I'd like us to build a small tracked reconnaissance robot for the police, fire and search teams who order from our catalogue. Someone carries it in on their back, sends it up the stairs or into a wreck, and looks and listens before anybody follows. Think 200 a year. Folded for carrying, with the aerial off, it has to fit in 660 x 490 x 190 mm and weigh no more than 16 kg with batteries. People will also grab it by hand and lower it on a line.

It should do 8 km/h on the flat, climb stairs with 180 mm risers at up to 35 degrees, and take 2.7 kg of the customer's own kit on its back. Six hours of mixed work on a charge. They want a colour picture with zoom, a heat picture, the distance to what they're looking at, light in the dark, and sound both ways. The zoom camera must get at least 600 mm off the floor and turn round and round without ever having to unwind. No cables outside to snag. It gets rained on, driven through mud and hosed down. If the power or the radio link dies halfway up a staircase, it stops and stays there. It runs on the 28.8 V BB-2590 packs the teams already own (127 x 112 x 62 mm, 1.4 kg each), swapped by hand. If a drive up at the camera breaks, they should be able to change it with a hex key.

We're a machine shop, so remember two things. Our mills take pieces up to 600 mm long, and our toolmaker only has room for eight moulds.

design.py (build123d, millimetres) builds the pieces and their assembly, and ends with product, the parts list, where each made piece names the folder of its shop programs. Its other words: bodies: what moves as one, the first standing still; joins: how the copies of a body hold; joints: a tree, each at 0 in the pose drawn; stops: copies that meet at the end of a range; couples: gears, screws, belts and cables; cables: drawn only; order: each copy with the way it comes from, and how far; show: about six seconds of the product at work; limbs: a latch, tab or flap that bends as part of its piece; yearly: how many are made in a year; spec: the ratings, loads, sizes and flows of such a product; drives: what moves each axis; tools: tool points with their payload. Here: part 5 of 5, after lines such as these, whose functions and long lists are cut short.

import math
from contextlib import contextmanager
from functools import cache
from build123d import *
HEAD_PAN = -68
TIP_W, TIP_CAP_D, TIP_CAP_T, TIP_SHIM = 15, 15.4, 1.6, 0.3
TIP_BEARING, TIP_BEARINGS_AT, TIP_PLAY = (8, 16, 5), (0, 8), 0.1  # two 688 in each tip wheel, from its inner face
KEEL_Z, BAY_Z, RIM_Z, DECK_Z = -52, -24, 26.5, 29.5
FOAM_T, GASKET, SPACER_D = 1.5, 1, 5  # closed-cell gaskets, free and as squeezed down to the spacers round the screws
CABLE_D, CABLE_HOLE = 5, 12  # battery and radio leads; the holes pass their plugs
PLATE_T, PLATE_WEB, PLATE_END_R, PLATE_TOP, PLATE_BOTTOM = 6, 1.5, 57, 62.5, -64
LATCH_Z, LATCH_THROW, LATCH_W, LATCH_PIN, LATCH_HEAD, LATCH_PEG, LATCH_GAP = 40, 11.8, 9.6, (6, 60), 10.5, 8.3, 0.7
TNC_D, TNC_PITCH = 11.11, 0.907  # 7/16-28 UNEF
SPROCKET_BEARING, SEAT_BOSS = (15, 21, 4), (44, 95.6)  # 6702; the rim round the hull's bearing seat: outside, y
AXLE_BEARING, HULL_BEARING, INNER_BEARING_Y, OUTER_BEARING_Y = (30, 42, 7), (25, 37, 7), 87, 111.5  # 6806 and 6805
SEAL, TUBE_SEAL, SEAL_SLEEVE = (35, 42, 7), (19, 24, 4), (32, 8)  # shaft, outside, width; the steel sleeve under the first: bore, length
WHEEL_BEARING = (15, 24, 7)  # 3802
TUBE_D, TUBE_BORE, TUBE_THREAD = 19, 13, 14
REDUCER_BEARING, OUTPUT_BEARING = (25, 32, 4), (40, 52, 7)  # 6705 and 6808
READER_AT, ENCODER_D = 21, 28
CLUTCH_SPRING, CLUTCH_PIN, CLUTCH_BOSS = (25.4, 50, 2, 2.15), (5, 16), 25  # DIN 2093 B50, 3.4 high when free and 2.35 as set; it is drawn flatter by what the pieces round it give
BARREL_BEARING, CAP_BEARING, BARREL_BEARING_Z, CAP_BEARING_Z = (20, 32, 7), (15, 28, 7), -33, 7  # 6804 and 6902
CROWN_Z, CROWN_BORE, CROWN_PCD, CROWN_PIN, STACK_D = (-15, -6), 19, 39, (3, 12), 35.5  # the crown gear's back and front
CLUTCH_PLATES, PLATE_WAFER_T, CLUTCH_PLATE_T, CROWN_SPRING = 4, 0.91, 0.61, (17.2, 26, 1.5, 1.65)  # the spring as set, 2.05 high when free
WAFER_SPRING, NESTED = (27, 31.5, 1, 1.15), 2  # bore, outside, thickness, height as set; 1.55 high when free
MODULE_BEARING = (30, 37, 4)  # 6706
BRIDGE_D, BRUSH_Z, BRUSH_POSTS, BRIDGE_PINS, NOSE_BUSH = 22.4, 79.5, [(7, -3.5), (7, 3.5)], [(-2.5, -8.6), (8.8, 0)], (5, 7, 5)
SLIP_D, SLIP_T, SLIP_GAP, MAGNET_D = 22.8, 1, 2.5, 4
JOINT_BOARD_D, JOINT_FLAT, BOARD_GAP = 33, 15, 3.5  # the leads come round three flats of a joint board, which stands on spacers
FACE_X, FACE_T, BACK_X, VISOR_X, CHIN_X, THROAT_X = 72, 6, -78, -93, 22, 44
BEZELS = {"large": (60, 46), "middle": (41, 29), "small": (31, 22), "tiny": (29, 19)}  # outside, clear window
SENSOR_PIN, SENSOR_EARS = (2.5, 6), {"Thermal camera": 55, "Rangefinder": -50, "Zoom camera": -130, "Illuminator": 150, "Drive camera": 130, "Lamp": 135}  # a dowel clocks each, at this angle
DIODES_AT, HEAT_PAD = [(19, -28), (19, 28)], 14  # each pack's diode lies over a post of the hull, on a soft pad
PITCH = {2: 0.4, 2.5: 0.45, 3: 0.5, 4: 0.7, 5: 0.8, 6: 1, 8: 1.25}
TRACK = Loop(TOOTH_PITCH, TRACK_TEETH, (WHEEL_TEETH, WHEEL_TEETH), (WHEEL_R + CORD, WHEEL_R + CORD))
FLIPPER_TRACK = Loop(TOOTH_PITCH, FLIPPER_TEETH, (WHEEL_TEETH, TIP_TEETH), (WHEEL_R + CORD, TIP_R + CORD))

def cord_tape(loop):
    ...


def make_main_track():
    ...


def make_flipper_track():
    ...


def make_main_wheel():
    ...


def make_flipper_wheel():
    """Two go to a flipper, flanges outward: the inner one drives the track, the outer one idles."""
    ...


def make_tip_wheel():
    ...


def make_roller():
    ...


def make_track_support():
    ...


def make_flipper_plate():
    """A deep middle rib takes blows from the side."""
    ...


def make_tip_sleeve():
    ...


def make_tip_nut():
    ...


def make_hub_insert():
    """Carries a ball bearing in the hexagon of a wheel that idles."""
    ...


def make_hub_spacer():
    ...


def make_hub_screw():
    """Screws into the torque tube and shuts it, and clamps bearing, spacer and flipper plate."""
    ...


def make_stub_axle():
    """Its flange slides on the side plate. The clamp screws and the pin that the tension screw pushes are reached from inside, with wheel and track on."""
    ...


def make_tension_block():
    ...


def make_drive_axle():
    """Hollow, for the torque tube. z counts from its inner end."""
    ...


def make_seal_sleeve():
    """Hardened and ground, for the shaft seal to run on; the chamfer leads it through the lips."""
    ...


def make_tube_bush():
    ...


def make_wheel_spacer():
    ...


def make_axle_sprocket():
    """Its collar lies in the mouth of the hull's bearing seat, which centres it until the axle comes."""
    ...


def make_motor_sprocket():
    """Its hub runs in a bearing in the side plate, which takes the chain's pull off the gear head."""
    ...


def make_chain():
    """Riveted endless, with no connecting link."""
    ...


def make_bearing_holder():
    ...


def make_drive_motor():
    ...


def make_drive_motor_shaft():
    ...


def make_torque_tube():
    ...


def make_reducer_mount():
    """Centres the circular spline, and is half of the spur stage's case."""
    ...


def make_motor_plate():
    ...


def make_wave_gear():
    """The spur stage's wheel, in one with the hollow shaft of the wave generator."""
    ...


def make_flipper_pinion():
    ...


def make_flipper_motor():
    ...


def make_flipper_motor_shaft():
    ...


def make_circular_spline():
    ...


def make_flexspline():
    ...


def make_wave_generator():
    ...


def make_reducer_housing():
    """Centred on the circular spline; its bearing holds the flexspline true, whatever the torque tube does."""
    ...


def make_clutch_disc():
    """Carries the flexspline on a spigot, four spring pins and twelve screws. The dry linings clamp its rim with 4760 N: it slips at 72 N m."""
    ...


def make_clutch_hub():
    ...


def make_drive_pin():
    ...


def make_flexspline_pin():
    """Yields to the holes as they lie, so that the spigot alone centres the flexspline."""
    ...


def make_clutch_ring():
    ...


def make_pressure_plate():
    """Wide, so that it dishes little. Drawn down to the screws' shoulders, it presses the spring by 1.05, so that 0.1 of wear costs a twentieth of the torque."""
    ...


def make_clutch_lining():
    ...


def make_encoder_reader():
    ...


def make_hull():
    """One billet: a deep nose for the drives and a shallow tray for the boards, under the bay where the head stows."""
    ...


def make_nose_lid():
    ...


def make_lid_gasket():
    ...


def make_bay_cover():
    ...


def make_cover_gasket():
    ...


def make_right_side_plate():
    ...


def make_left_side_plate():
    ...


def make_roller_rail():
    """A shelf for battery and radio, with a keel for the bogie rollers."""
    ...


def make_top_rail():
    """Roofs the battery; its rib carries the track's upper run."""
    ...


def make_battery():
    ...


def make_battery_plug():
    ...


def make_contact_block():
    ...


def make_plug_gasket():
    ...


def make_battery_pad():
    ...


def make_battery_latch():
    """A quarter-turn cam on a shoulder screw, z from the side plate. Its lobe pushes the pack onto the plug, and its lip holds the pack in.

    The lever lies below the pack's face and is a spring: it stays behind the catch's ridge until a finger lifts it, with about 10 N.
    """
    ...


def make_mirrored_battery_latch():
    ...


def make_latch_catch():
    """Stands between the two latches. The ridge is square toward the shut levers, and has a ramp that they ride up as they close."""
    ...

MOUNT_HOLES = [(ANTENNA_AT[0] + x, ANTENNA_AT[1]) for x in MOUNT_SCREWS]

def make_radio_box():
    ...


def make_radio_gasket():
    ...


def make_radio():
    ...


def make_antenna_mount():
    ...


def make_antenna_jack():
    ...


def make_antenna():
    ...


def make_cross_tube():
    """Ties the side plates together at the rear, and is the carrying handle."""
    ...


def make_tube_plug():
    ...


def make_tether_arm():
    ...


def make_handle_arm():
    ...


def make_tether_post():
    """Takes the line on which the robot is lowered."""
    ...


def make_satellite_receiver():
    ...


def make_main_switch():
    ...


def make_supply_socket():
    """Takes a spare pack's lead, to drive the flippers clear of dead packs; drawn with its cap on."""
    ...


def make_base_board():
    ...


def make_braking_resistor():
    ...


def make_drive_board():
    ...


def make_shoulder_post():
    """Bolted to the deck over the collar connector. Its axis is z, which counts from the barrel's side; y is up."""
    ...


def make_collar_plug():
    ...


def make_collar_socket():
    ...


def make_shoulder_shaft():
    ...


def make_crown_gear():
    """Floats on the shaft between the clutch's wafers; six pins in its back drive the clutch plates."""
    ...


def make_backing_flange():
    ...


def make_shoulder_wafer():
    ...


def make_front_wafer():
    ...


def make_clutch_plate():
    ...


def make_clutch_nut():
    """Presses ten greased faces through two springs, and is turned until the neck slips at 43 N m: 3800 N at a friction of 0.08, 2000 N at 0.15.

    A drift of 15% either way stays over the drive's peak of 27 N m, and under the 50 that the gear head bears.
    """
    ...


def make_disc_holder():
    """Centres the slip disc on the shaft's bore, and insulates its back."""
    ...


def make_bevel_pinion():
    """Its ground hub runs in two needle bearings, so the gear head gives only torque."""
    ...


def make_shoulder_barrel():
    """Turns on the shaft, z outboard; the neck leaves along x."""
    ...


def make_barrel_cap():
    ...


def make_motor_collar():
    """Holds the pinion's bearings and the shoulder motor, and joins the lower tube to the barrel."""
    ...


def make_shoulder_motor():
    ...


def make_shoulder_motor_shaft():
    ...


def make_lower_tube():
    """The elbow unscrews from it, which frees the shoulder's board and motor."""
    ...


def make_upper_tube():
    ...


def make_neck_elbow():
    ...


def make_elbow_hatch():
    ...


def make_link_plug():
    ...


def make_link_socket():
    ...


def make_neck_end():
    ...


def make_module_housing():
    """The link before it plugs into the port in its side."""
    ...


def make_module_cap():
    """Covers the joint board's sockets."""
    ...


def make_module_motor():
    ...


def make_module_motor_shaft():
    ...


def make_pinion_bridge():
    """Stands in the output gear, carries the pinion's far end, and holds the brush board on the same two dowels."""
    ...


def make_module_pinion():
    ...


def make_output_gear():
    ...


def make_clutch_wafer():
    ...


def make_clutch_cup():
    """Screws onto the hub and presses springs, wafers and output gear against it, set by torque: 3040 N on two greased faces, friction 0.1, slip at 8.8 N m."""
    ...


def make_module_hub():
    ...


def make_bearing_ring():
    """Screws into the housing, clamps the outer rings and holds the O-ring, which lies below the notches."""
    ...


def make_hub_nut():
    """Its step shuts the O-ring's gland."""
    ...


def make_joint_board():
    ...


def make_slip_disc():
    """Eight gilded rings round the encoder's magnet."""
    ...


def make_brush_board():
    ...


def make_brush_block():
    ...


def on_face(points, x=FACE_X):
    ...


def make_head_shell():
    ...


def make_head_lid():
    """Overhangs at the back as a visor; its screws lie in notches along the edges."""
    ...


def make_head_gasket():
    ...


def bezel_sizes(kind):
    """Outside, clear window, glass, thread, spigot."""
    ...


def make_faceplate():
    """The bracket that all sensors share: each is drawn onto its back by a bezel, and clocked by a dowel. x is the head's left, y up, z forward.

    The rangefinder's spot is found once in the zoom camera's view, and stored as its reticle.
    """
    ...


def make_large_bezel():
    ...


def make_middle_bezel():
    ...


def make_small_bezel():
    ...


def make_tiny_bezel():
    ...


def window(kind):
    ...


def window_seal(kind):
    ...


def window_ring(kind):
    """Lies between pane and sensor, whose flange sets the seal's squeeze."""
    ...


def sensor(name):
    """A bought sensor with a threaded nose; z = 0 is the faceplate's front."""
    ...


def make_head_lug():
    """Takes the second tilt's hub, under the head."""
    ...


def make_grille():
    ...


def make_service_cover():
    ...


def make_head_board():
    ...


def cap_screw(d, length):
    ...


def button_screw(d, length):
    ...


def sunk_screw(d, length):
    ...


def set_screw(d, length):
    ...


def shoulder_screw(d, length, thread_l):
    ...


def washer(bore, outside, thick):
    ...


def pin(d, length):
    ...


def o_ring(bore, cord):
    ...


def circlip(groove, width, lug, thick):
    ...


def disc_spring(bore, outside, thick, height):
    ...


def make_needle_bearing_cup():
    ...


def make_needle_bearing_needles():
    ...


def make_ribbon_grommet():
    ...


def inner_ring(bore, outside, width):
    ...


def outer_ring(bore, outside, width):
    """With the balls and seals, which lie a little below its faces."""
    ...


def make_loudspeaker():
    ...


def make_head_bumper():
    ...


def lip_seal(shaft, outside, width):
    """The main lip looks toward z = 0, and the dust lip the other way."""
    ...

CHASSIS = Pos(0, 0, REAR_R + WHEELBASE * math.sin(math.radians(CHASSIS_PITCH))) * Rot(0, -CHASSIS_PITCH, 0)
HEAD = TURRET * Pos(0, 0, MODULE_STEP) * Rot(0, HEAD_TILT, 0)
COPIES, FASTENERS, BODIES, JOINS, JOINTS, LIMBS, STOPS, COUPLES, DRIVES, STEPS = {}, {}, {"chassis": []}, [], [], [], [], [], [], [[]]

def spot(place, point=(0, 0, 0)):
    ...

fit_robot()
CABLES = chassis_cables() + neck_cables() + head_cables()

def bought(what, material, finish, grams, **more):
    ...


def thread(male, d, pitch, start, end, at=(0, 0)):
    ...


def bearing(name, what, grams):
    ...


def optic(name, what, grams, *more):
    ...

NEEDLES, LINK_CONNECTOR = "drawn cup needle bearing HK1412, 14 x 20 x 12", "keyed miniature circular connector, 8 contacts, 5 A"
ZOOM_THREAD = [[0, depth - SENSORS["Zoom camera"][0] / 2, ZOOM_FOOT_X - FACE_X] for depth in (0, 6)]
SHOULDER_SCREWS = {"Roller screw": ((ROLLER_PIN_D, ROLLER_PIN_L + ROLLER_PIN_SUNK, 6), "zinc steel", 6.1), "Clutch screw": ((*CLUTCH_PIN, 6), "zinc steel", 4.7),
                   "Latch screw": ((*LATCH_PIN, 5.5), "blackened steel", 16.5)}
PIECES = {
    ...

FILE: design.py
    **bearing("Reducer bearing", "ball bearing 6705-2RS, 25 x 32 x 4", 7),
    **bearing("Output bearing", "ball bearing 6808-2RS, 40 x 52 x 7", 32),
    **bearing("Sprocket bearing", "ball bearing 6702-2RS, 15 x 21 x 4", 3.5),
    "Needle bearing cup": bought(NEEDLES, "case-hardened sheet steel", "bright steel", 5.78),
    "Needle bearing needles": bought(NEEDLES, "bearing steel 100Cr6 needles in a steel cage", "bright steel", 4.73),
    "Thrust washer": bought("composite thrust washer 10 x 20 x 1.5", "steel", "grey steel", 2.6),
    "Nose bush": bought("wrapped composite bush 5 x 7 x 5", "steel", "grey steel", 0.7),
    **bearing("Module bearing", "ball bearing 6706-2RS, 30 x 37 x 4", 8),
    **{f"{name} bearing {ring} ring": {"bought": "BEARING " + size} for name, size in (("Hull", "6805"), ("Barrel", "6804"), ("Cap", "6902"), ("Tip", "688")) for ring in ("outer", "inner")},
    "Shaft seal": bought("rotary shaft seal 35 x 42 x 7 with dust lip, nbr", "rubber", "black rubber", 5),
    "Tube seal": bought("rotary shaft seal 19 x 24 x 4 with PTFE lip and dust lip", "rubber", "black rubber", 1),
    "Tip shim": bought("shim washer 8 x 11 x 0.3", "stainless steel", "stainless steel", 0.1),
    "Grommet": bought("split rubber sleeve grommet, for a hole of 12, bore 5, 6 long", "rubber EPDM", "black rubber", 0.7),
    "Small grommet": bought("split rubber sleeve grommet, for a hole of 6, bore 1.8, 3 long", "rubber EPDM", "black rubber", 0.1),
    "Ribbon grommet": bought("split rubber sleeve grommet, for a hole of 8 and a flat cable 6 x 1.2, 8 long", "rubber EPDM", "black rubber", 0.4),
    "Main track cord": bought("endless aramid cord tape 5 x 0.8, 1320 long, 5 kN", "aramid cord", "#c9b25a fabric", 6),
    "Flipper track cord": bought("endless aramid cord tape 5 x 0.8, 768 long, 5 kN", "aramid cord", "#c9b25a fabric", 3.5),
    "Heat pad": bought("insulating thermal gap pad, 14 across, 1.5 thick, 3 W/m K", "silicone", "grey rubber", 0.7),
    "Braking resistor": bought("thick film power resistor SOT-227, 2.7 ohm 200 W, with screw terminals", "aluminium", "black plastic", 30),
    "Gasket spacer": bought("spacer washer 3.2 x 5 x 1", "stainless steel", "stainless steel", 0.09),
    "Shoulder seal": {"bought": "ORING 23x1.5"},
    "Module seal": {"bought": "ORING 33x1.5"},
    "Mount seal": {"bought": "ORING 8x1.5"},
    **{kind.capitalize() + " window ring": bought(f"PTFE back-up ring {clear:g} x {clear + 3.2:g} x 1.8", "PTFE", "white plastic", round(0.02 * clear, 1)) for kind, (_, clear) in BEZELS.items()},
    **{kind.capitalize() + " window seal": {"bought": f"ORING {clear + 0.4:g}x1.5"} for kind, (_, clear) in BEZELS.items()},
    "Axle circlip": bought("shaft circlip DIN 471 25 x 1.2, groove 23.9 x 1.3", "spring steel", "blackened spring steel", 1.9),
    "Clutch spring": bought("disc spring 50 x 25.4 x 2 to DIN 2093 series B, set to 2.35 high, 4760 N", "spring steel", "blackened spring steel", 22.9),
    "Wafer spring": bought("disc spring 31.5 x 27 x 1, 1520 N at 1.15", "spring steel", "blackened spring steel", 1.6),  # these two are a spring maker's sizes to order
    "Crown spring": bought("disc spring 26 x 17.2 x 1.5, 3470 N at 1.65", "spring steel", "blackened spring steel", 3.5),
    "Latch washer": bought("light wave spring washer 6.4 x 12 x 0.2, 1.5 high when free, 25 N at 0.7", "spring steel", "blackened spring steel", 0.13),
    "Stub washer": {"bought": "ISO7089 M4"},
    **{"Dowel " + size: {"bought": "ISO2338 " + size} for size in ("2.5x6", "2.5x20", "4x12", "5x20")},
    "Dowel 3x12": bought("hardened dowel pin 3 m6 x 12, ISO 8734", "steel", "bright steel", 0.66),
    "Flexspline pin": bought("coiled spring pin ISO 8748, heavy duty, 3 x 8", "spring steel", "blackened spring steel", 0.35),
    "Drive pin": bought("coiled spring pin ISO 8748, heavy duty, 5 x 24", "spring steel", "blackened spring steel", 2.9),
    **{name: bought(f"shoulder screw {d} x {length}, M{d - 1} x {tip:g}, class 12.9, zinc flake", "alloy steel", finish, grams, threads=[thread(True, d - 1, PITCH[d - 1], -length, -length - tip)])
       for name, ((d, length, tip), finish, grams) in SHOULDER_SCREWS.items()},
    "Idler washer": bought("large or penny washer ISO7093 M6, 18 x 1.6", "stainless steel", "stainless steel", 2.8),
    "Board spacer": bought("spacer sleeve 3.2 x 6 x 3.5", "stainless steel", "stainless steel", 0.55),
    "Brush block": bought("slip ring brush block, 12 gold contacts, 3.1 high when free, 0.2 N each at 2.5", "brass", "gold", 0.2),
    "Encoder magnet": bought("encoder magnet, disc 4 x 2, NdFeB N35SH, diametrically magnetised", "neodymium", "nickel", 0.19),
    "Encoder ring": bought("absolute magnetic encoder ring 28, bore 19", "steel", "black steel", 15),
    "Encoder reader": bought("absolute magnetic encoder reader, 5 V, 17 bit", "aluminium", "black plastic", 6),
    "Battery": bought("lithium-ion battery pack BB-2590, 28.8 V 10.3 Ah, with protection circuit, fuse and thermistor", "ABS", "#24251f plastic", 1400),
    "Battery plug": bought("BB-2590 battery plug, 6 pins, with flange", "PA6", "black plastic", 7),
    "Main switch": bought("sealed latching push switch M12, two poles, 36 V 2 A", "stainless steel", "black steel", 10, threads=[thread(True, 12, 1, 0, -8)]),
    "Supply socket": bought("sealed supply socket M12, 2 contacts, 10 A, with screw cap", "brass", "nickel", 15, threads=[thread(True, 12, 1, 0, -8)]),
    "Satellite receiver": bought("satellite receiver with antenna, 5 V, M12 stud", "ABS", "#34352f plastic", 18, threads=[thread(True, 12, 1, 0, -6)]),
    "Collar plug": bought("circular connector plug, 12 contacts, 5 A, body with a flat", "brass", "nickel", 5),
    "Collar socket": bought("circular connector socket, 12 contacts, 5 A, body with a flat", "brass", "nickel", 8),
    "Link plug": bought(LINK_CONNECTOR + ", plug with tab", "PA6", "black plastic", 0.6),
    "Link socket": bought(LINK_CONNECTOR + ", socket with oblong base", "PA6", "black plastic", 0.6),
    "Antenna jack": bought("sealed TNC bulkhead jack, 50 ohm, M8 x 1 body, with coaxial lead", "brass", "nickel", 9, threads=[thread(True, 8, 1, 0, -7), thread(True, TNC_D, TNC_PITCH, 10, 2)]),
    "Radio": bought("digital mesh radio module 2.4 GHz, 12 V 6 W", "aluminium", "aluminium", 90, threads=[thread(False, 4, 0.7, 0, -10, at) for at in MOUNT_HOLES]),
    "Antenna": bought("whip antenna 2.4 GHz, 50 ohm, 390 long, with TNC plug", "steel", "#2b2b29 rubber", 45, threads=[thread(False, TNC_D, TNC_PITCH, 2.5, 10)]),
    **optic("Thermal camera", "thermal camera core 320 x 240, 5 V 1.5 W", 130),
    **optic("Zoom camera", "colour zoom camera block, 12 V 3 W", 210, {"male": False, "d": 3, "pitch": PITCH[3], "from": ZOOM_THREAD[0], "to": ZOOM_THREAD[1]}),
    **optic("Rangefinder", "laser rangefinder module 1 km, 5 V 2 W", 75),
    **optic("Illuminator", "infrared illuminator module, 12 V 2 W", 30),
    **optic("Drive camera", "wide-angle camera module, 5 V 1 W", 20),
    **optic("Lamp", "white LED lamp module, 12 V 1 W", 18),
    "Large window": bought("germanium window 49.2 x 2", "germanium", "#201c1c glass", 20),
    **{kind.capitalize() + " window": bought(f"glass window {bezel_sizes(kind)[2]:g} x 2", "glass", "clear", grams) for kind, grams in (("middle", 4), ("small", 2.5), ("tiny", 2))},
    "Microphone": bought("waterproof microphone, 6 across, 3.3 V", "aluminium", "aluminium", 0.2),
    "Loudspeaker": bought("waterproof loudspeaker, 20 across, 8 ohm 1 W", "steel", "black steel", 2.5),
    "Head bumper": {"bought": "FOOT 10x3"},
    **FASTENERS}
for kind in BEZELS:
    PIECES[kind.capitalize() + " bezel"]["threads"] = [thread(False, bezel_sizes(kind)[3], 0.5, 0.3 - FACE_T, -0.7)]

if __name__ == "__main__":
    assembly = Compound(children=[
        *[at * make_hull() for at in COPIES["Hull"]],  # Hull
        *[at * outer_ring(*HULL_BEARING) for at in COPIES["Hull bearing outer ring"]],  # Hull bearing outer ring
        *[at * inner_ring(*HULL_BEARING) for at in COPIES["Hull bearing inner ring"]],  # Hull bearing inner ring
        *[at * make_drive_motor() for at in COPIES["Drive motor"]],  # Drive motor
        *[at * make_drive_motor_shaft() for at in COPIES["Drive motor shaft"]],  # Drive motor shaft
        *[at * sunk_screw(3, 8) for at in COPIES["Countersunk screw M3x8"]],  # Countersunk screw M3x8
        *[at * make_motor_sprocket() for at in COPIES["Motor sprocket"]],  # Motor sprocket
        *[at * make_axle_sprocket() for at in COPIES["Axle sprocket"]],  # Axle sprocket
        *[at * make_chain() for at in COPIES["Chain"]],  # Chain
        *[at * pin(4, 12) for at in COPIES["Dowel 4x12"]],  # Dowel 4x12
        *[at * washer(CABLE_D, CABLE_HOLE + 0.2, PLATE_T) for at in COPIES["Grommet"]],  # Grommet
        *[at * make_right_side_plate() for at in COPIES["Right side plate"]],  # Right side plate
        *[at * outer_ring(*SPROCKET_BEARING) for at in COPIES["Sprocket bearing outer ring"]],  # Sprocket bearing outer ring
        *[at * inner_ring(*SPROCKET_BEARING) for at in COPIES["Sprocket bearing inner ring"]],  # Sprocket bearing inner ring
        *[at * sunk_screw(4, 12) for at in COPIES["Countersunk screw M4x12"]],  # Countersunk screw M4x12
        *[at * make_bearing_holder() for at in COPIES["Bearing holder"]],  # Bearing holder
        *[at * outer_ring(*AXLE_BEARING) for at in COPIES["Axle bearing outer ring"]],  # Axle bearing outer ring
        *[at * inner_ring(*AXLE_BEARING) for at in COPIES["Axle bearing inner ring"]],  # Axle bearing inner ring
        *[at * lip_seal(*SEAL) for at in COPIES["Shaft seal"]],  # Shaft seal
        *[at * make_drive_axle() for at in COPIES["Drive axle"]],  # Drive axle
        *[at * make_seal_sleeve() for at in COPIES["Seal sleeve"]],  # Seal sleeve
        *[at * button_screw(3, 8) for at in COPIES["Button screw M3x8"]],  # Button screw M3x8
        *[at * circlip(23.9, 3, 4.4, 1.2) for at in COPIES["Axle circlip"]],  # Axle circlip
        *[at * make_left_side_plate() for at in COPIES["Left side plate"]],  # Left side plate
        *[at * make_reducer_mount() for at in COPIES["Reducer mount"]],  # Reducer mount
        *[at * outer_ring(*REDUCER_BEARING) for at in COPIES["Reducer bearing outer ring"]],  # Reducer bearing outer ring
        *[at * inner_ring(*REDUCER_BEARING) for at in COPIES["Reducer bearing inner ring"]],  # Reducer bearing inner ring
        *[at * make_wave_gear() for at in COPIES["Wave gear"]],  # Wave gear
        *[at * make_motor_plate() for at in COPIES["Motor plate"]],  # Motor plate
        *[at * make_flipper_motor() for at in COPIES["Flipper motor"]],  # Flipper motor
        *[at * make_flipper_motor_shaft() for at in COPIES["Flipper motor shaft"]],  # Flipper motor shaft
        *[at * sunk_screw(3, 10) for at in COPIES["Countersunk screw M3x10"]],  # Countersunk screw M3x10
        *[at * make_flipper_pinion() for at in COPIES["Flipper pinion"]],  # Flipper pinion
        *[at * make_encoder_reader() for at in COPIES["Encoder reader"]],  # Encoder reader
        *[at * cap_screw(3, 12) for at in COPIES["Cap screw M3x12"]],  # Cap screw M3x12
        *[at * make_circular_spline() for at in COPIES["Circular spline"]],  # Circular spline
        *[at * make_wave_generator() for at in COPIES["Wave generator"]],  # Wave generator
        *[at * make_clutch_disc() for at in COPIES["Clutch disc"]],  # Clutch disc
        *[at * make_clutch_lining() for at in COPIES["Clutch lining"]],  # Clutch lining
        *[at * make_clutch_ring() for at in COPIES["Clutch ring"]],  # Clutch ring
        *[at * make_reducer_housing() for at in COPIES["Reducer housing"]],  # Reducer housing
        *[at * outer_ring(*OUTPUT_BEARING) for at in COPIES["Output bearing outer ring"]],  # Output bearing outer ring
        *[at * inner_ring(*OUTPUT_BEARING) for at in COPIES["Output bearing inner ring"]],  # Output bearing inner ring
        *[at * make_flexspline() for at in COPIES["Flexspline"]],  # Flexspline
        *[at * cap_screw(3, 10) for at in COPIES["Cap screw M3x10"]],  # Cap screw M3x10
        *[at * make_flexspline_pin() for at in COPIES["Flexspline pin"]],  # Flexspline pin
        *[at * make_clutch_hub() for at in COPIES["Clutch hub"]],  # Clutch hub
        *[at * disc_spring(*CLUTCH_SPRING) for at in COPIES["Clutch spring"]],  # Clutch spring
        *[at * make_pressure_plate() for at in COPIES["Pressure plate"]],  # Pressure plate
        *[at * shoulder_screw(*SHOULDER_SCREWS["Clutch screw"][0]) for at in COPIES["Clutch screw"]],  # Clutch screw
        *[at * cap_screw(3, 16) for at in COPIES["Cap screw M3x16"]],  # Cap screw M3x16
        *[at * washer(TUBE_D + 0.04, ENCODER_D, 7) for at in COPIES["Encoder ring"]],  # Encoder ring
        *[at * make_torque_tube() for at in COPIES["Torque tube"]],  # Torque tube
        *[at * make_drive_pin() for at in COPIES["Drive pin"]],  # Drive pin
        *[at * sunk_screw(4, 16) for at in COPIES["Countersunk screw M4x16"]],  # Countersunk screw M4x16
        *[at * button_screw(4, 8) for at in COPIES["Button screw M4x8"]],  # Button screw M4x8

        *[at * make_cross_tube() for at in COPIES["Cross tube"]],  # Cross tube
        *[at * make_tube_plug() for at in COPIES["Tube plug"]],  # Tube plug
        *[at * make_tether_arm() for at in COPIES["Tether arm"]],  # Tether arm
        *[at * make_handle_arm() for at in COPIES["Handle arm"]],  # Handle arm
        *[at * button_screw(5, 12) for at in COPIES["Button screw M5x12"]],  # Button screw M5x12
        *[at * make_tether_post() for at in COPIES["Tether post"]],  # Tether post
        *[at * button_screw(4, 10) for at in COPIES["Button screw M4x10"]],  # Button screw M4x10
        *[at * make_contact_block() for at in COPIES["Contact block"]],  # Contact block
        *[at * make_battery_plug() for at in COPIES["Battery plug"]],  # Battery plug
        *[at * make_plug_gasket() for at in COPIES["Plug gasket"]],  # Plug gasket
        *[at * cap_screw(4, 20) for at in COPIES["Cap screw M4x20"]],  # Cap screw M4x20
        *[at * make_battery_pad() for at in COPIES["Battery pad"]],  # Battery pad
        *[at * make_latch_catch() for at in COPIES["Latch catch"]],  # Latch catch
        *[at * make_radio_gasket() for at in COPIES["Radio gasket"]],  # Radio gasket
        *[at * washer(3.2, SPACER_D, GASKET) for at in COPIES["Gasket spacer"]],  # Gasket spacer
        *[at * make_radio_box() for at in COPIES["Radio box"]],  # Radio box
        *[at * washer(1.8, 6.2, 3) for at in COPIES["Small grommet"]],  # Small grommet
        *[at * make_radio() for at in COPIES["Radio"]],  # Radio
        *[at * o_ring(8, 1.5) for at in COPIES["Mount seal"]],  # Mount seal
        *[at * make_antenna_mount() for at in COPIES["Antenna mount"]],  # Antenna mount
        *[at * make_antenna_jack() for at in COPIES["Antenna jack"]],  # Antenna jack
        *[at * button_screw(4, 12) for at in COPIES["Button screw M4x12"]],  # Button screw M4x12
        *[at * sunk_screw(3, 12) for at in COPIES["Countersunk screw M3x12"]],  # Countersunk screw M3x12
        *[at * make_braking_resistor() for at in COPIES["Braking resistor"]],  # Braking resistor
        *[at * button_screw(4, 6) for at in COPIES["Button screw M4x6"]],  # Button screw M4x6
        *[at * pin(HEAT_PAD, FOAM_T) for at in COPIES["Heat pad"]],  # Heat pad
        *[at * make_base_board() for at in COPIES["Base board"]],  # Base board
        *[at * button_screw(3, 6) for at in COPIES["Button screw M3x6"]],  # Button screw M3x6
        *[at * make_drive_board() for at in COPIES["Drive board"]],  # Drive board
        *[at * make_cover_gasket() for at in COPIES["Cover gasket"]],  # Cover gasket
        *[at * make_bay_cover() for at in COPIES["Bay cover"]],  # Bay cover
        *[at * make_lid_gasket() for at in COPIES["Lid gasket"]],  # Lid gasket
        *[at * make_nose_lid() for at in COPIES["Nose lid"]],  # Nose lid
        *[at * make_collar_socket() for at in COPIES["Collar socket"]],  # Collar socket
        *[at * make_satellite_receiver() for at in COPIES["Satellite receiver"]],  # Satellite receiver
        *[at * make_main_switch() for at in COPIES["Main switch"]],  # Main switch
        *[at * make_supply_socket() for at in COPIES["Supply socket"]],  # Supply socket
        *[at * make_stub_axle() for at in COPIES["Stub axle"]],  # Stub axle
        *[at * pin(5, 20) for at in COPIES["Dowel 5x20"]],  # Dowel 5x20
        *[at * washer(4.3, 9, 0.8) for at in COPIES["Stub washer"]],  # Stub washer
        *[at * make_tension_block() for at in COPIES["Tension block"]],  # Tension block
        *[at * set_screw(4, 20) for at in COPIES["Set screw M4x20"]],  # Set screw M4x20
        *[at * make_roller_rail() for at in COPIES["Roller rail"]],  # Roller rail
        *[at * button_screw(4, 16) for at in COPIES["Button screw M4x16"]],  # Button screw M4x16
        *[at * make_roller() for at in COPIES["Roller"]],  # Roller
        *[at * shoulder_screw(*SHOULDER_SCREWS["Roller screw"][0]) for at in COPIES["Roller screw"]],  # Roller screw
        *[at * make_top_rail() for at in COPIES["Top rail"]],  # Top rail
        *[at * make_main_wheel() for at in COPIES["Main wheel"]],  # Main wheel
        *[at * make_hub_insert() for at in COPIES["Hub insert"]],  # Hub insert
        *[at * outer_ring(*WHEEL_BEARING) for at in COPIES["Wheel bearing outer ring"]],  # Wheel bearing outer ring
        *[at * inner_ring(*WHEEL_BEARING) for at in COPIES["Wheel bearing inner ring"]],  # Wheel bearing inner ring
        *[at * washer(6.4, 18, 1.6) for at in COPIES["Idler washer"]],  # Idler washer
        *[at * button_screw(6, 12) for at in COPIES["Button screw M6x12"]],  # Button screw M6x12
        *[at * make_main_track() for at in COPIES["Main track"]],  # Main track
        *[at * cord_tape(TRACK) for at in COPIES["Main track cord"]],  # Main track cord
        *[at * make_wheel_spacer() for at in COPIES["Wheel spacer"]],  # Wheel spacer
        *[at * make_flipper_wheel() for at in COPIES["Flipper wheel"]],  # Flipper wheel
        *[at * lip_seal(*TUBE_SEAL) for at in COPIES["Tube seal"]],  # Tube seal
        *[at * make_tube_bush() for at in COPIES["Tube bush"]],  # Tube bush
        *[at * make_flipper_plate() for at in COPIES["Flipper plate"]],  # Flipper plate
        *[at * make_track_support() for at in COPIES["Track support"]],  # Track support
        *[at * button_screw(3, 5) for at in COPIES["Button screw M3x5"]],  # Button screw M3x5
        *[at * make_tip_wheel() for at in COPIES["Tip wheel"]],  # Tip wheel
        *[at * outer_ring(*TIP_BEARING) for at in COPIES["Tip bearing outer ring"]],  # Tip bearing outer ring
        *[at * inner_ring(*TIP_BEARING) for at in COPIES["Tip bearing inner ring"]],  # Tip bearing inner ring
        *[at * washer(TIP_BEARING[0] + 0.05, 11, TIP_SHIM) for at in COPIES["Tip shim"]],  # Tip shim
        *[at * make_tip_nut() for at in COPIES["Tip nut"]],  # Tip nut
        *[at * make_tip_sleeve() for at in COPIES["Tip sleeve"]],  # Tip sleeve
        *[at * sunk_screw(4, 30) for at in COPIES["Countersunk screw M4x30"]],  # Countersunk screw M4x30
        *[at * make_flipper_track() for at in COPIES["Flipper track"]],  # Flipper track
        *[at * cord_tape(FLIPPER_TRACK) for at in COPIES["Flipper track cord"]],  # Flipper track cord
        *[at * make_hub_spacer() for at in COPIES["Hub spacer"]],  # Hub spacer
        *[at * make_hub_screw() for at in COPIES["Hub screw"]],  # Hub screw
        *[at * make_antenna() for at in COPIES["Antenna"]],  # Antenna
        *[at * make_shoulder_post() for at in COPIES["Shoulder post"]],  # Shoulder post
        *[at * make_collar_plug() for at in COPIES["Collar plug"]],  # Collar plug
        *[at * make_shoulder_shaft() for at in COPIES["Shoulder shaft"]],  # Shoulder shaft
        *[at * cap_screw(4, 16) for at in COPIES["Cap screw M4x16"]],  # Cap screw M4x16
        *[at * o_ring(23, 1.5) for at in COPIES["Shoulder seal"]],  # Shoulder seal
        *[at * make_shoulder_barrel() for at in COPIES["Shoulder barrel"]],  # Shoulder barrel
        *[at * outer_ring(*BARREL_BEARING) for at in COPIES["Barrel bearing outer ring"]],  # Barrel bearing outer ring
        *[at * inner_ring(*BARREL_BEARING) for at in COPIES["Barrel bearing inner ring"]],  # Barrel bearing inner ring
        *[at * make_backing_flange() for at in COPIES["Backing flange"]],  # Backing flange
        *[at * make_shoulder_wafer() for at in COPIES["Shoulder wafer"]],  # Shoulder wafer
        *[at * make_clutch_plate() for at in COPIES["Clutch plate"]],  # Clutch plate
        *[at * make_crown_gear() for at in COPIES["Crown gear"]],  # Crown gear
        *[at * pin(*CROWN_PIN) for at in COPIES["Dowel 3x12"]],  # Dowel 3x12
        *[at * make_front_wafer() for at in COPIES["Front wafer"]],  # Front wafer
        *[at * disc_spring(*CROWN_SPRING) for at in COPIES["Crown spring"]],  # Crown spring
        *[at * make_clutch_nut() for at in COPIES["Clutch nut"]],  # Clutch nut
        *[at * outer_ring(*CAP_BEARING) for at in COPIES["Cap bearing outer ring"]],  # Cap bearing outer ring
        *[at * inner_ring(*CAP_BEARING) for at in COPIES["Cap bearing inner ring"]],  # Cap bearing inner ring
        *[at * make_disc_holder() for at in COPIES["Disc holder"]],  # Disc holder
        *[at * make_slip_disc() for at in COPIES["Slip disc"]],  # Slip disc
        *[at * pin(MAGNET_D, 2) for at in COPIES["Encoder magnet"]],  # Encoder magnet
        *[at * make_barrel_cap() for at in COPIES["Barrel cap"]],  # Barrel cap
        *[at * make_brush_board() for at in COPIES["Brush board"]],  # Brush board
        *[at * make_brush_block() for at in COPIES["Brush block"]],  # Brush block
        *[at * cap_screw(2, 4) for at in COPIES["Cap screw M2x4"]],  # Cap screw M2x4
        *[at * sunk_screw(2.5, 8) for at in COPIES["Countersunk screw M2.5x8"]],  # Countersunk screw M2.5x8
        *[at * make_motor_collar() for at in COPIES["Motor collar"]],  # Motor collar
        *[at * washer(10, 19.8, 1.5) for at in COPIES["Thrust washer"]],  # Thrust washer
        *[at * make_needle_bearing_cup() for at in COPIES["Needle bearing cup"]],  # Needle bearing cup
        *[at * make_needle_bearing_needles() for at in COPIES["Needle bearing needles"]],  # Needle bearing needles
        *[at * make_shoulder_motor() for at in COPIES["Shoulder motor"]],  # Shoulder motor
        *[at * make_shoulder_motor_shaft() for at in COPIES["Shoulder motor shaft"]],  # Shoulder motor shaft
        *[at * cap_screw(3, 40) for at in COPIES["Cap screw M3x40"]],  # Cap screw M3x40
        *[at * make_bevel_pinion() for at in COPIES["Bevel pinion"]],  # Bevel pinion
        *[at * sunk_screw(3, 6) for at in COPIES["Countersunk screw M3x6"]],  # Countersunk screw M3x6
        *[at * make_lower_tube() for at in COPIES["Lower tube"]],  # Lower tube
        *[at * make_neck_elbow() for at in COPIES["Neck elbow"]],  # Neck elbow
        *[at * washer(3.2, 6, BOARD_GAP) for at in COPIES["Board spacer"]],  # Board spacer
        *[at * make_joint_board() for at in COPIES["Joint board"]],  # Joint board
        *[at * button_screw(3, 10) for at in COPIES["Button screw M3x10"]],  # Button screw M3x10
        *[at * make_elbow_hatch() for at in COPIES["Elbow hatch"]],  # Elbow hatch
        *[at * sunk_screw(2.5, 6) for at in COPIES["Countersunk screw M2.5x6"]],  # Countersunk screw M2.5x6
        *[at * make_upper_tube() for at in COPIES["Upper tube"]],  # Upper tube
        *[at * make_neck_end() for at in COPIES["Neck end"]],  # Neck end
        *[at * make_link_plug() for at in COPIES["Link plug"]],  # Link plug
        *[at * make_module_housing() for at in COPIES["Module housing"]],  # Module housing
        *[at * make_module_motor() for at in COPIES["Module motor"]],  # Module motor
        *[at * make_module_motor_shaft() for at in COPIES["Module motor shaft"]],  # Module motor shaft
        *[at * sunk_screw(2, 6) for at in COPIES["Countersunk screw M2x6"]],  # Countersunk screw M2x6
        *[at * make_module_pinion() for at in COPIES["Module pinion"]],  # Module pinion
        *[at * make_link_socket() for at in COPIES["Link socket"]],  # Link socket
        *[at * make_pinion_bridge() for at in COPIES["Pinion bridge"]],  # Pinion bridge
        *[at * washer(NOSE_BUSH[0] + 0.02, NOSE_BUSH[1] + 0.03, NOSE_BUSH[2]) for at in COPIES["Nose bush"]],  # Nose bush
        *[at * pin(2.5, 20) for at in COPIES["Dowel 2.5x20"]],  # Dowel 2.5x20
        *[at * cap_screw(2, 25) for at in COPIES["Cap screw M2x25"]],  # Cap screw M2x25
        *[at * make_module_hub() for at in COPIES["Module hub"]],  # Module hub
        *[at * make_clutch_wafer() for at in COPIES["Clutch wafer"]],  # Clutch wafer
        *[at * make_output_gear() for at in COPIES["Output gear"]],  # Output gear
        *[at * disc_spring(*WAFER_SPRING) for at in COPIES["Wafer spring"]],  # Wafer spring
        *[at * make_clutch_cup() for at in COPIES["Clutch cup"]],  # Clutch cup
        *[at * outer_ring(*MODULE_BEARING) for at in COPIES["Module bearing outer ring"]],  # Module bearing outer ring
        *[at * inner_ring(*MODULE_BEARING) for at in COPIES["Module bearing inner ring"]],  # Module bearing inner ring
        *[at * make_bearing_ring() for at in COPIES["Bearing ring"]],  # Bearing ring
        *[at * o_ring(33, 1.5) for at in COPIES["Module seal"]],  # Module seal
        *[at * make_hub_nut() for at in COPIES["Hub nut"]],  # Hub nut
        *[at * make_module_cap() for at in COPIES["Module cap"]],  # Module cap
        *[at * cap_screw(3, 20) for at in COPIES["Cap screw M3x20"]],  # Cap screw M3x20
        *[at * make_head_lug() for at in COPIES["Head lug"]],  # Head lug
        *[at * make_head_shell() for at in COPIES["Head shell"]],  # Head shell
        *[at * make_grille() for at in COPIES["Grille"]],  # Grille
        *[at * pin(6, 2.7) for at in COPIES["Microphone"]],  # Microphone
        *[at * make_loudspeaker() for at in COPIES["Loudspeaker"]],  # Loudspeaker
        *[at * make_service_cover() for at in COPIES["Service cover"]],  # Service cover
        *[at * button_screw(3, 4) for at in COPIES["Button screw M3x4"]],  # Button screw M3x4
        *[at * make_head_bumper() for at in COPIES["Head bumper"]],  # Head bumper
        *[at * make_head_board() for at in COPIES["Head board"]],  # Head board
        *[at * make_ribbon_grommet() for at in COPIES["Ribbon grommet"]],  # Ribbon grommet
        *[at * cap_screw(3, 25) for at in COPIES["Cap screw M3x25"]],  # Cap screw M3x25
        *[at * make_faceplate() for at in COPIES["Faceplate"]],  # Faceplate
        *[at * pin(*SENSOR_PIN) for at in COPIES["Dowel 2.5x6"]],  # Dowel 2.5x6
        *[at * sensor("Thermal camera") for at in COPIES["Thermal camera"]],  # Thermal camera
        *[at * make_large_bezel() for at in COPIES["Large bezel"]],  # Large bezel
        *[at * window_seal("large") for at in COPIES["Large window seal"]],  # Large window seal
        *[at * window("large") for at in COPIES["Large window"]],  # Large window
        *[at * window_ring("large") for at in COPIES["Large window ring"]],  # Large window ring
        *[at * sensor("Rangefinder") for at in COPIES["Rangefinder"]],  # Rangefinder
        *[at * make_middle_bezel() for at in COPIES["Middle bezel"]],  # Middle bezel
        *[at * window_seal("middle") for at in COPIES["Middle window seal"]],  # Middle window seal
        *[at * window("middle") for at in COPIES["Middle window"]],  # Middle window
        *[at * window_ring("middle") for at in COPIES["Middle window ring"]],  # Middle window ring
        *[at * sensor("Zoom camera") for at in COPIES["Zoom camera"]],  # Zoom camera
        *[at * sensor("Illuminator") for at in COPIES["Illuminator"]],  # Illuminator
        *[at * make_small_bezel() for at in COPIES["Small bezel"]],  # Small bezel
        *[at * window_seal("small") for at in COPIES["Small window seal"]],  # Small window seal
        *[at * window("small") for at in COPIES["Small window"]],  # Small window
        *[at * window_ring("small") for at in COPIES["Small window ring"]],  # Small window ring
        *[at * sensor("Drive camera") for at in COPIES["Drive camera"]],  # Drive camera
        *[at * make_tiny_bezel() for at in COPIES["Tiny bezel"]],  # Tiny bezel
        *[at * window_seal("tiny") for at in COPIES["Tiny window seal"]],  # Tiny window seal
        *[at * window("tiny") for at in COPIES["Tiny window"]],  # Tiny window
        *[at * window_ring("tiny") for at in COPIES["Tiny window ring"]],  # Tiny window ring
        *[at * sensor("Lamp") for at in COPIES["Lamp"]],  # Lamp
        *[at * sunk_screw(2.5, 12) for at in COPIES["Countersunk screw M2.5x12"]],  # Countersunk screw M2.5x12
        *[at * sunk_screw(3, 16) for at in COPIES["Countersunk screw M3x16"]],  # Countersunk screw M3x16
        *[at * make_head_gasket() for at in COPIES["Head gasket"]],  # Head gasket
        *[at * make_head_lid() for at in COPIES["Head lid"]],  # Head lid
        *[at * cap_screw(2.5, 8) for at in COPIES["Cap screw M2.5x8"]],  # Cap screw M2.5x8
        *[at * cap_screw(4, 10) for at in COPIES["Cap screw M4x10"]],  # Cap screw M4x10
        *[at * make_battery() for at in COPIES["Battery"]],  # Battery
        *[at * washer(6.4, 12, LATCH_GAP) for at in COPIES["Latch washer"]],  # Latch washer
        *[at * make_mirrored_battery_latch() for at in COPIES["Mirrored battery latch"]],  # Mirrored battery latch
        *[at * shoulder_screw(*SHOULDER_SCREWS["Latch screw"][0]) for at in COPIES["Latch screw"]],  # Latch screw
        *[at * make_battery_latch() for at in COPIES["Battery latch"]],  # Battery latch
    ])

product = {
    "name": "Small tracked reconnaissance robot",
    "yearly": 200,
    "pieces": PIECES,
    "bodies": BODIES,
    "joins": JOINS,
    "joints": JOINTS,
    "limbs": LIMBS,
    "stops": STOPS,
    "couples": COUPLES,
    "drives": DRIVES,
    "tools": [{"on": "Faceplate-1", "at": spot(HEAD * on_face([(0, 0)])[0]), "payload_kg": 0},  # the neck carries its sensor head and nothing more
              {"on": "Bay cover-1", "at": spot(CHASSIS, (-240, 0, BAY_Z + 2)), "payload_kg": 2.7}],
    "cables": CABLES,
    "order": STEPS[0],
    "show": [{"move": {"shoulder": 45, "first tilt": 38, "pan": -HEAD_PAN}, "seconds": 1.2},
             {"move": {"shoulder": 95, "first tilt": 88, "pan": 140}, "seconds": 1.3},
             {"move": {"pan": 215, "second tilt": 25}, "seconds": 1.3},
             {"move": {"flippers": -110, "right track": 360, "left track": 360, "pan": 140}, "seconds": 1.3},
             {"move": {"flippers": 0, "right track": 720, "left track": 720, "pan": -HEAD_PAN, "second tilt": 0}, "seconds": 1.3}],
    "spec": {"grams": 16700, "volts": 28.8, "run_hours": 6},
}
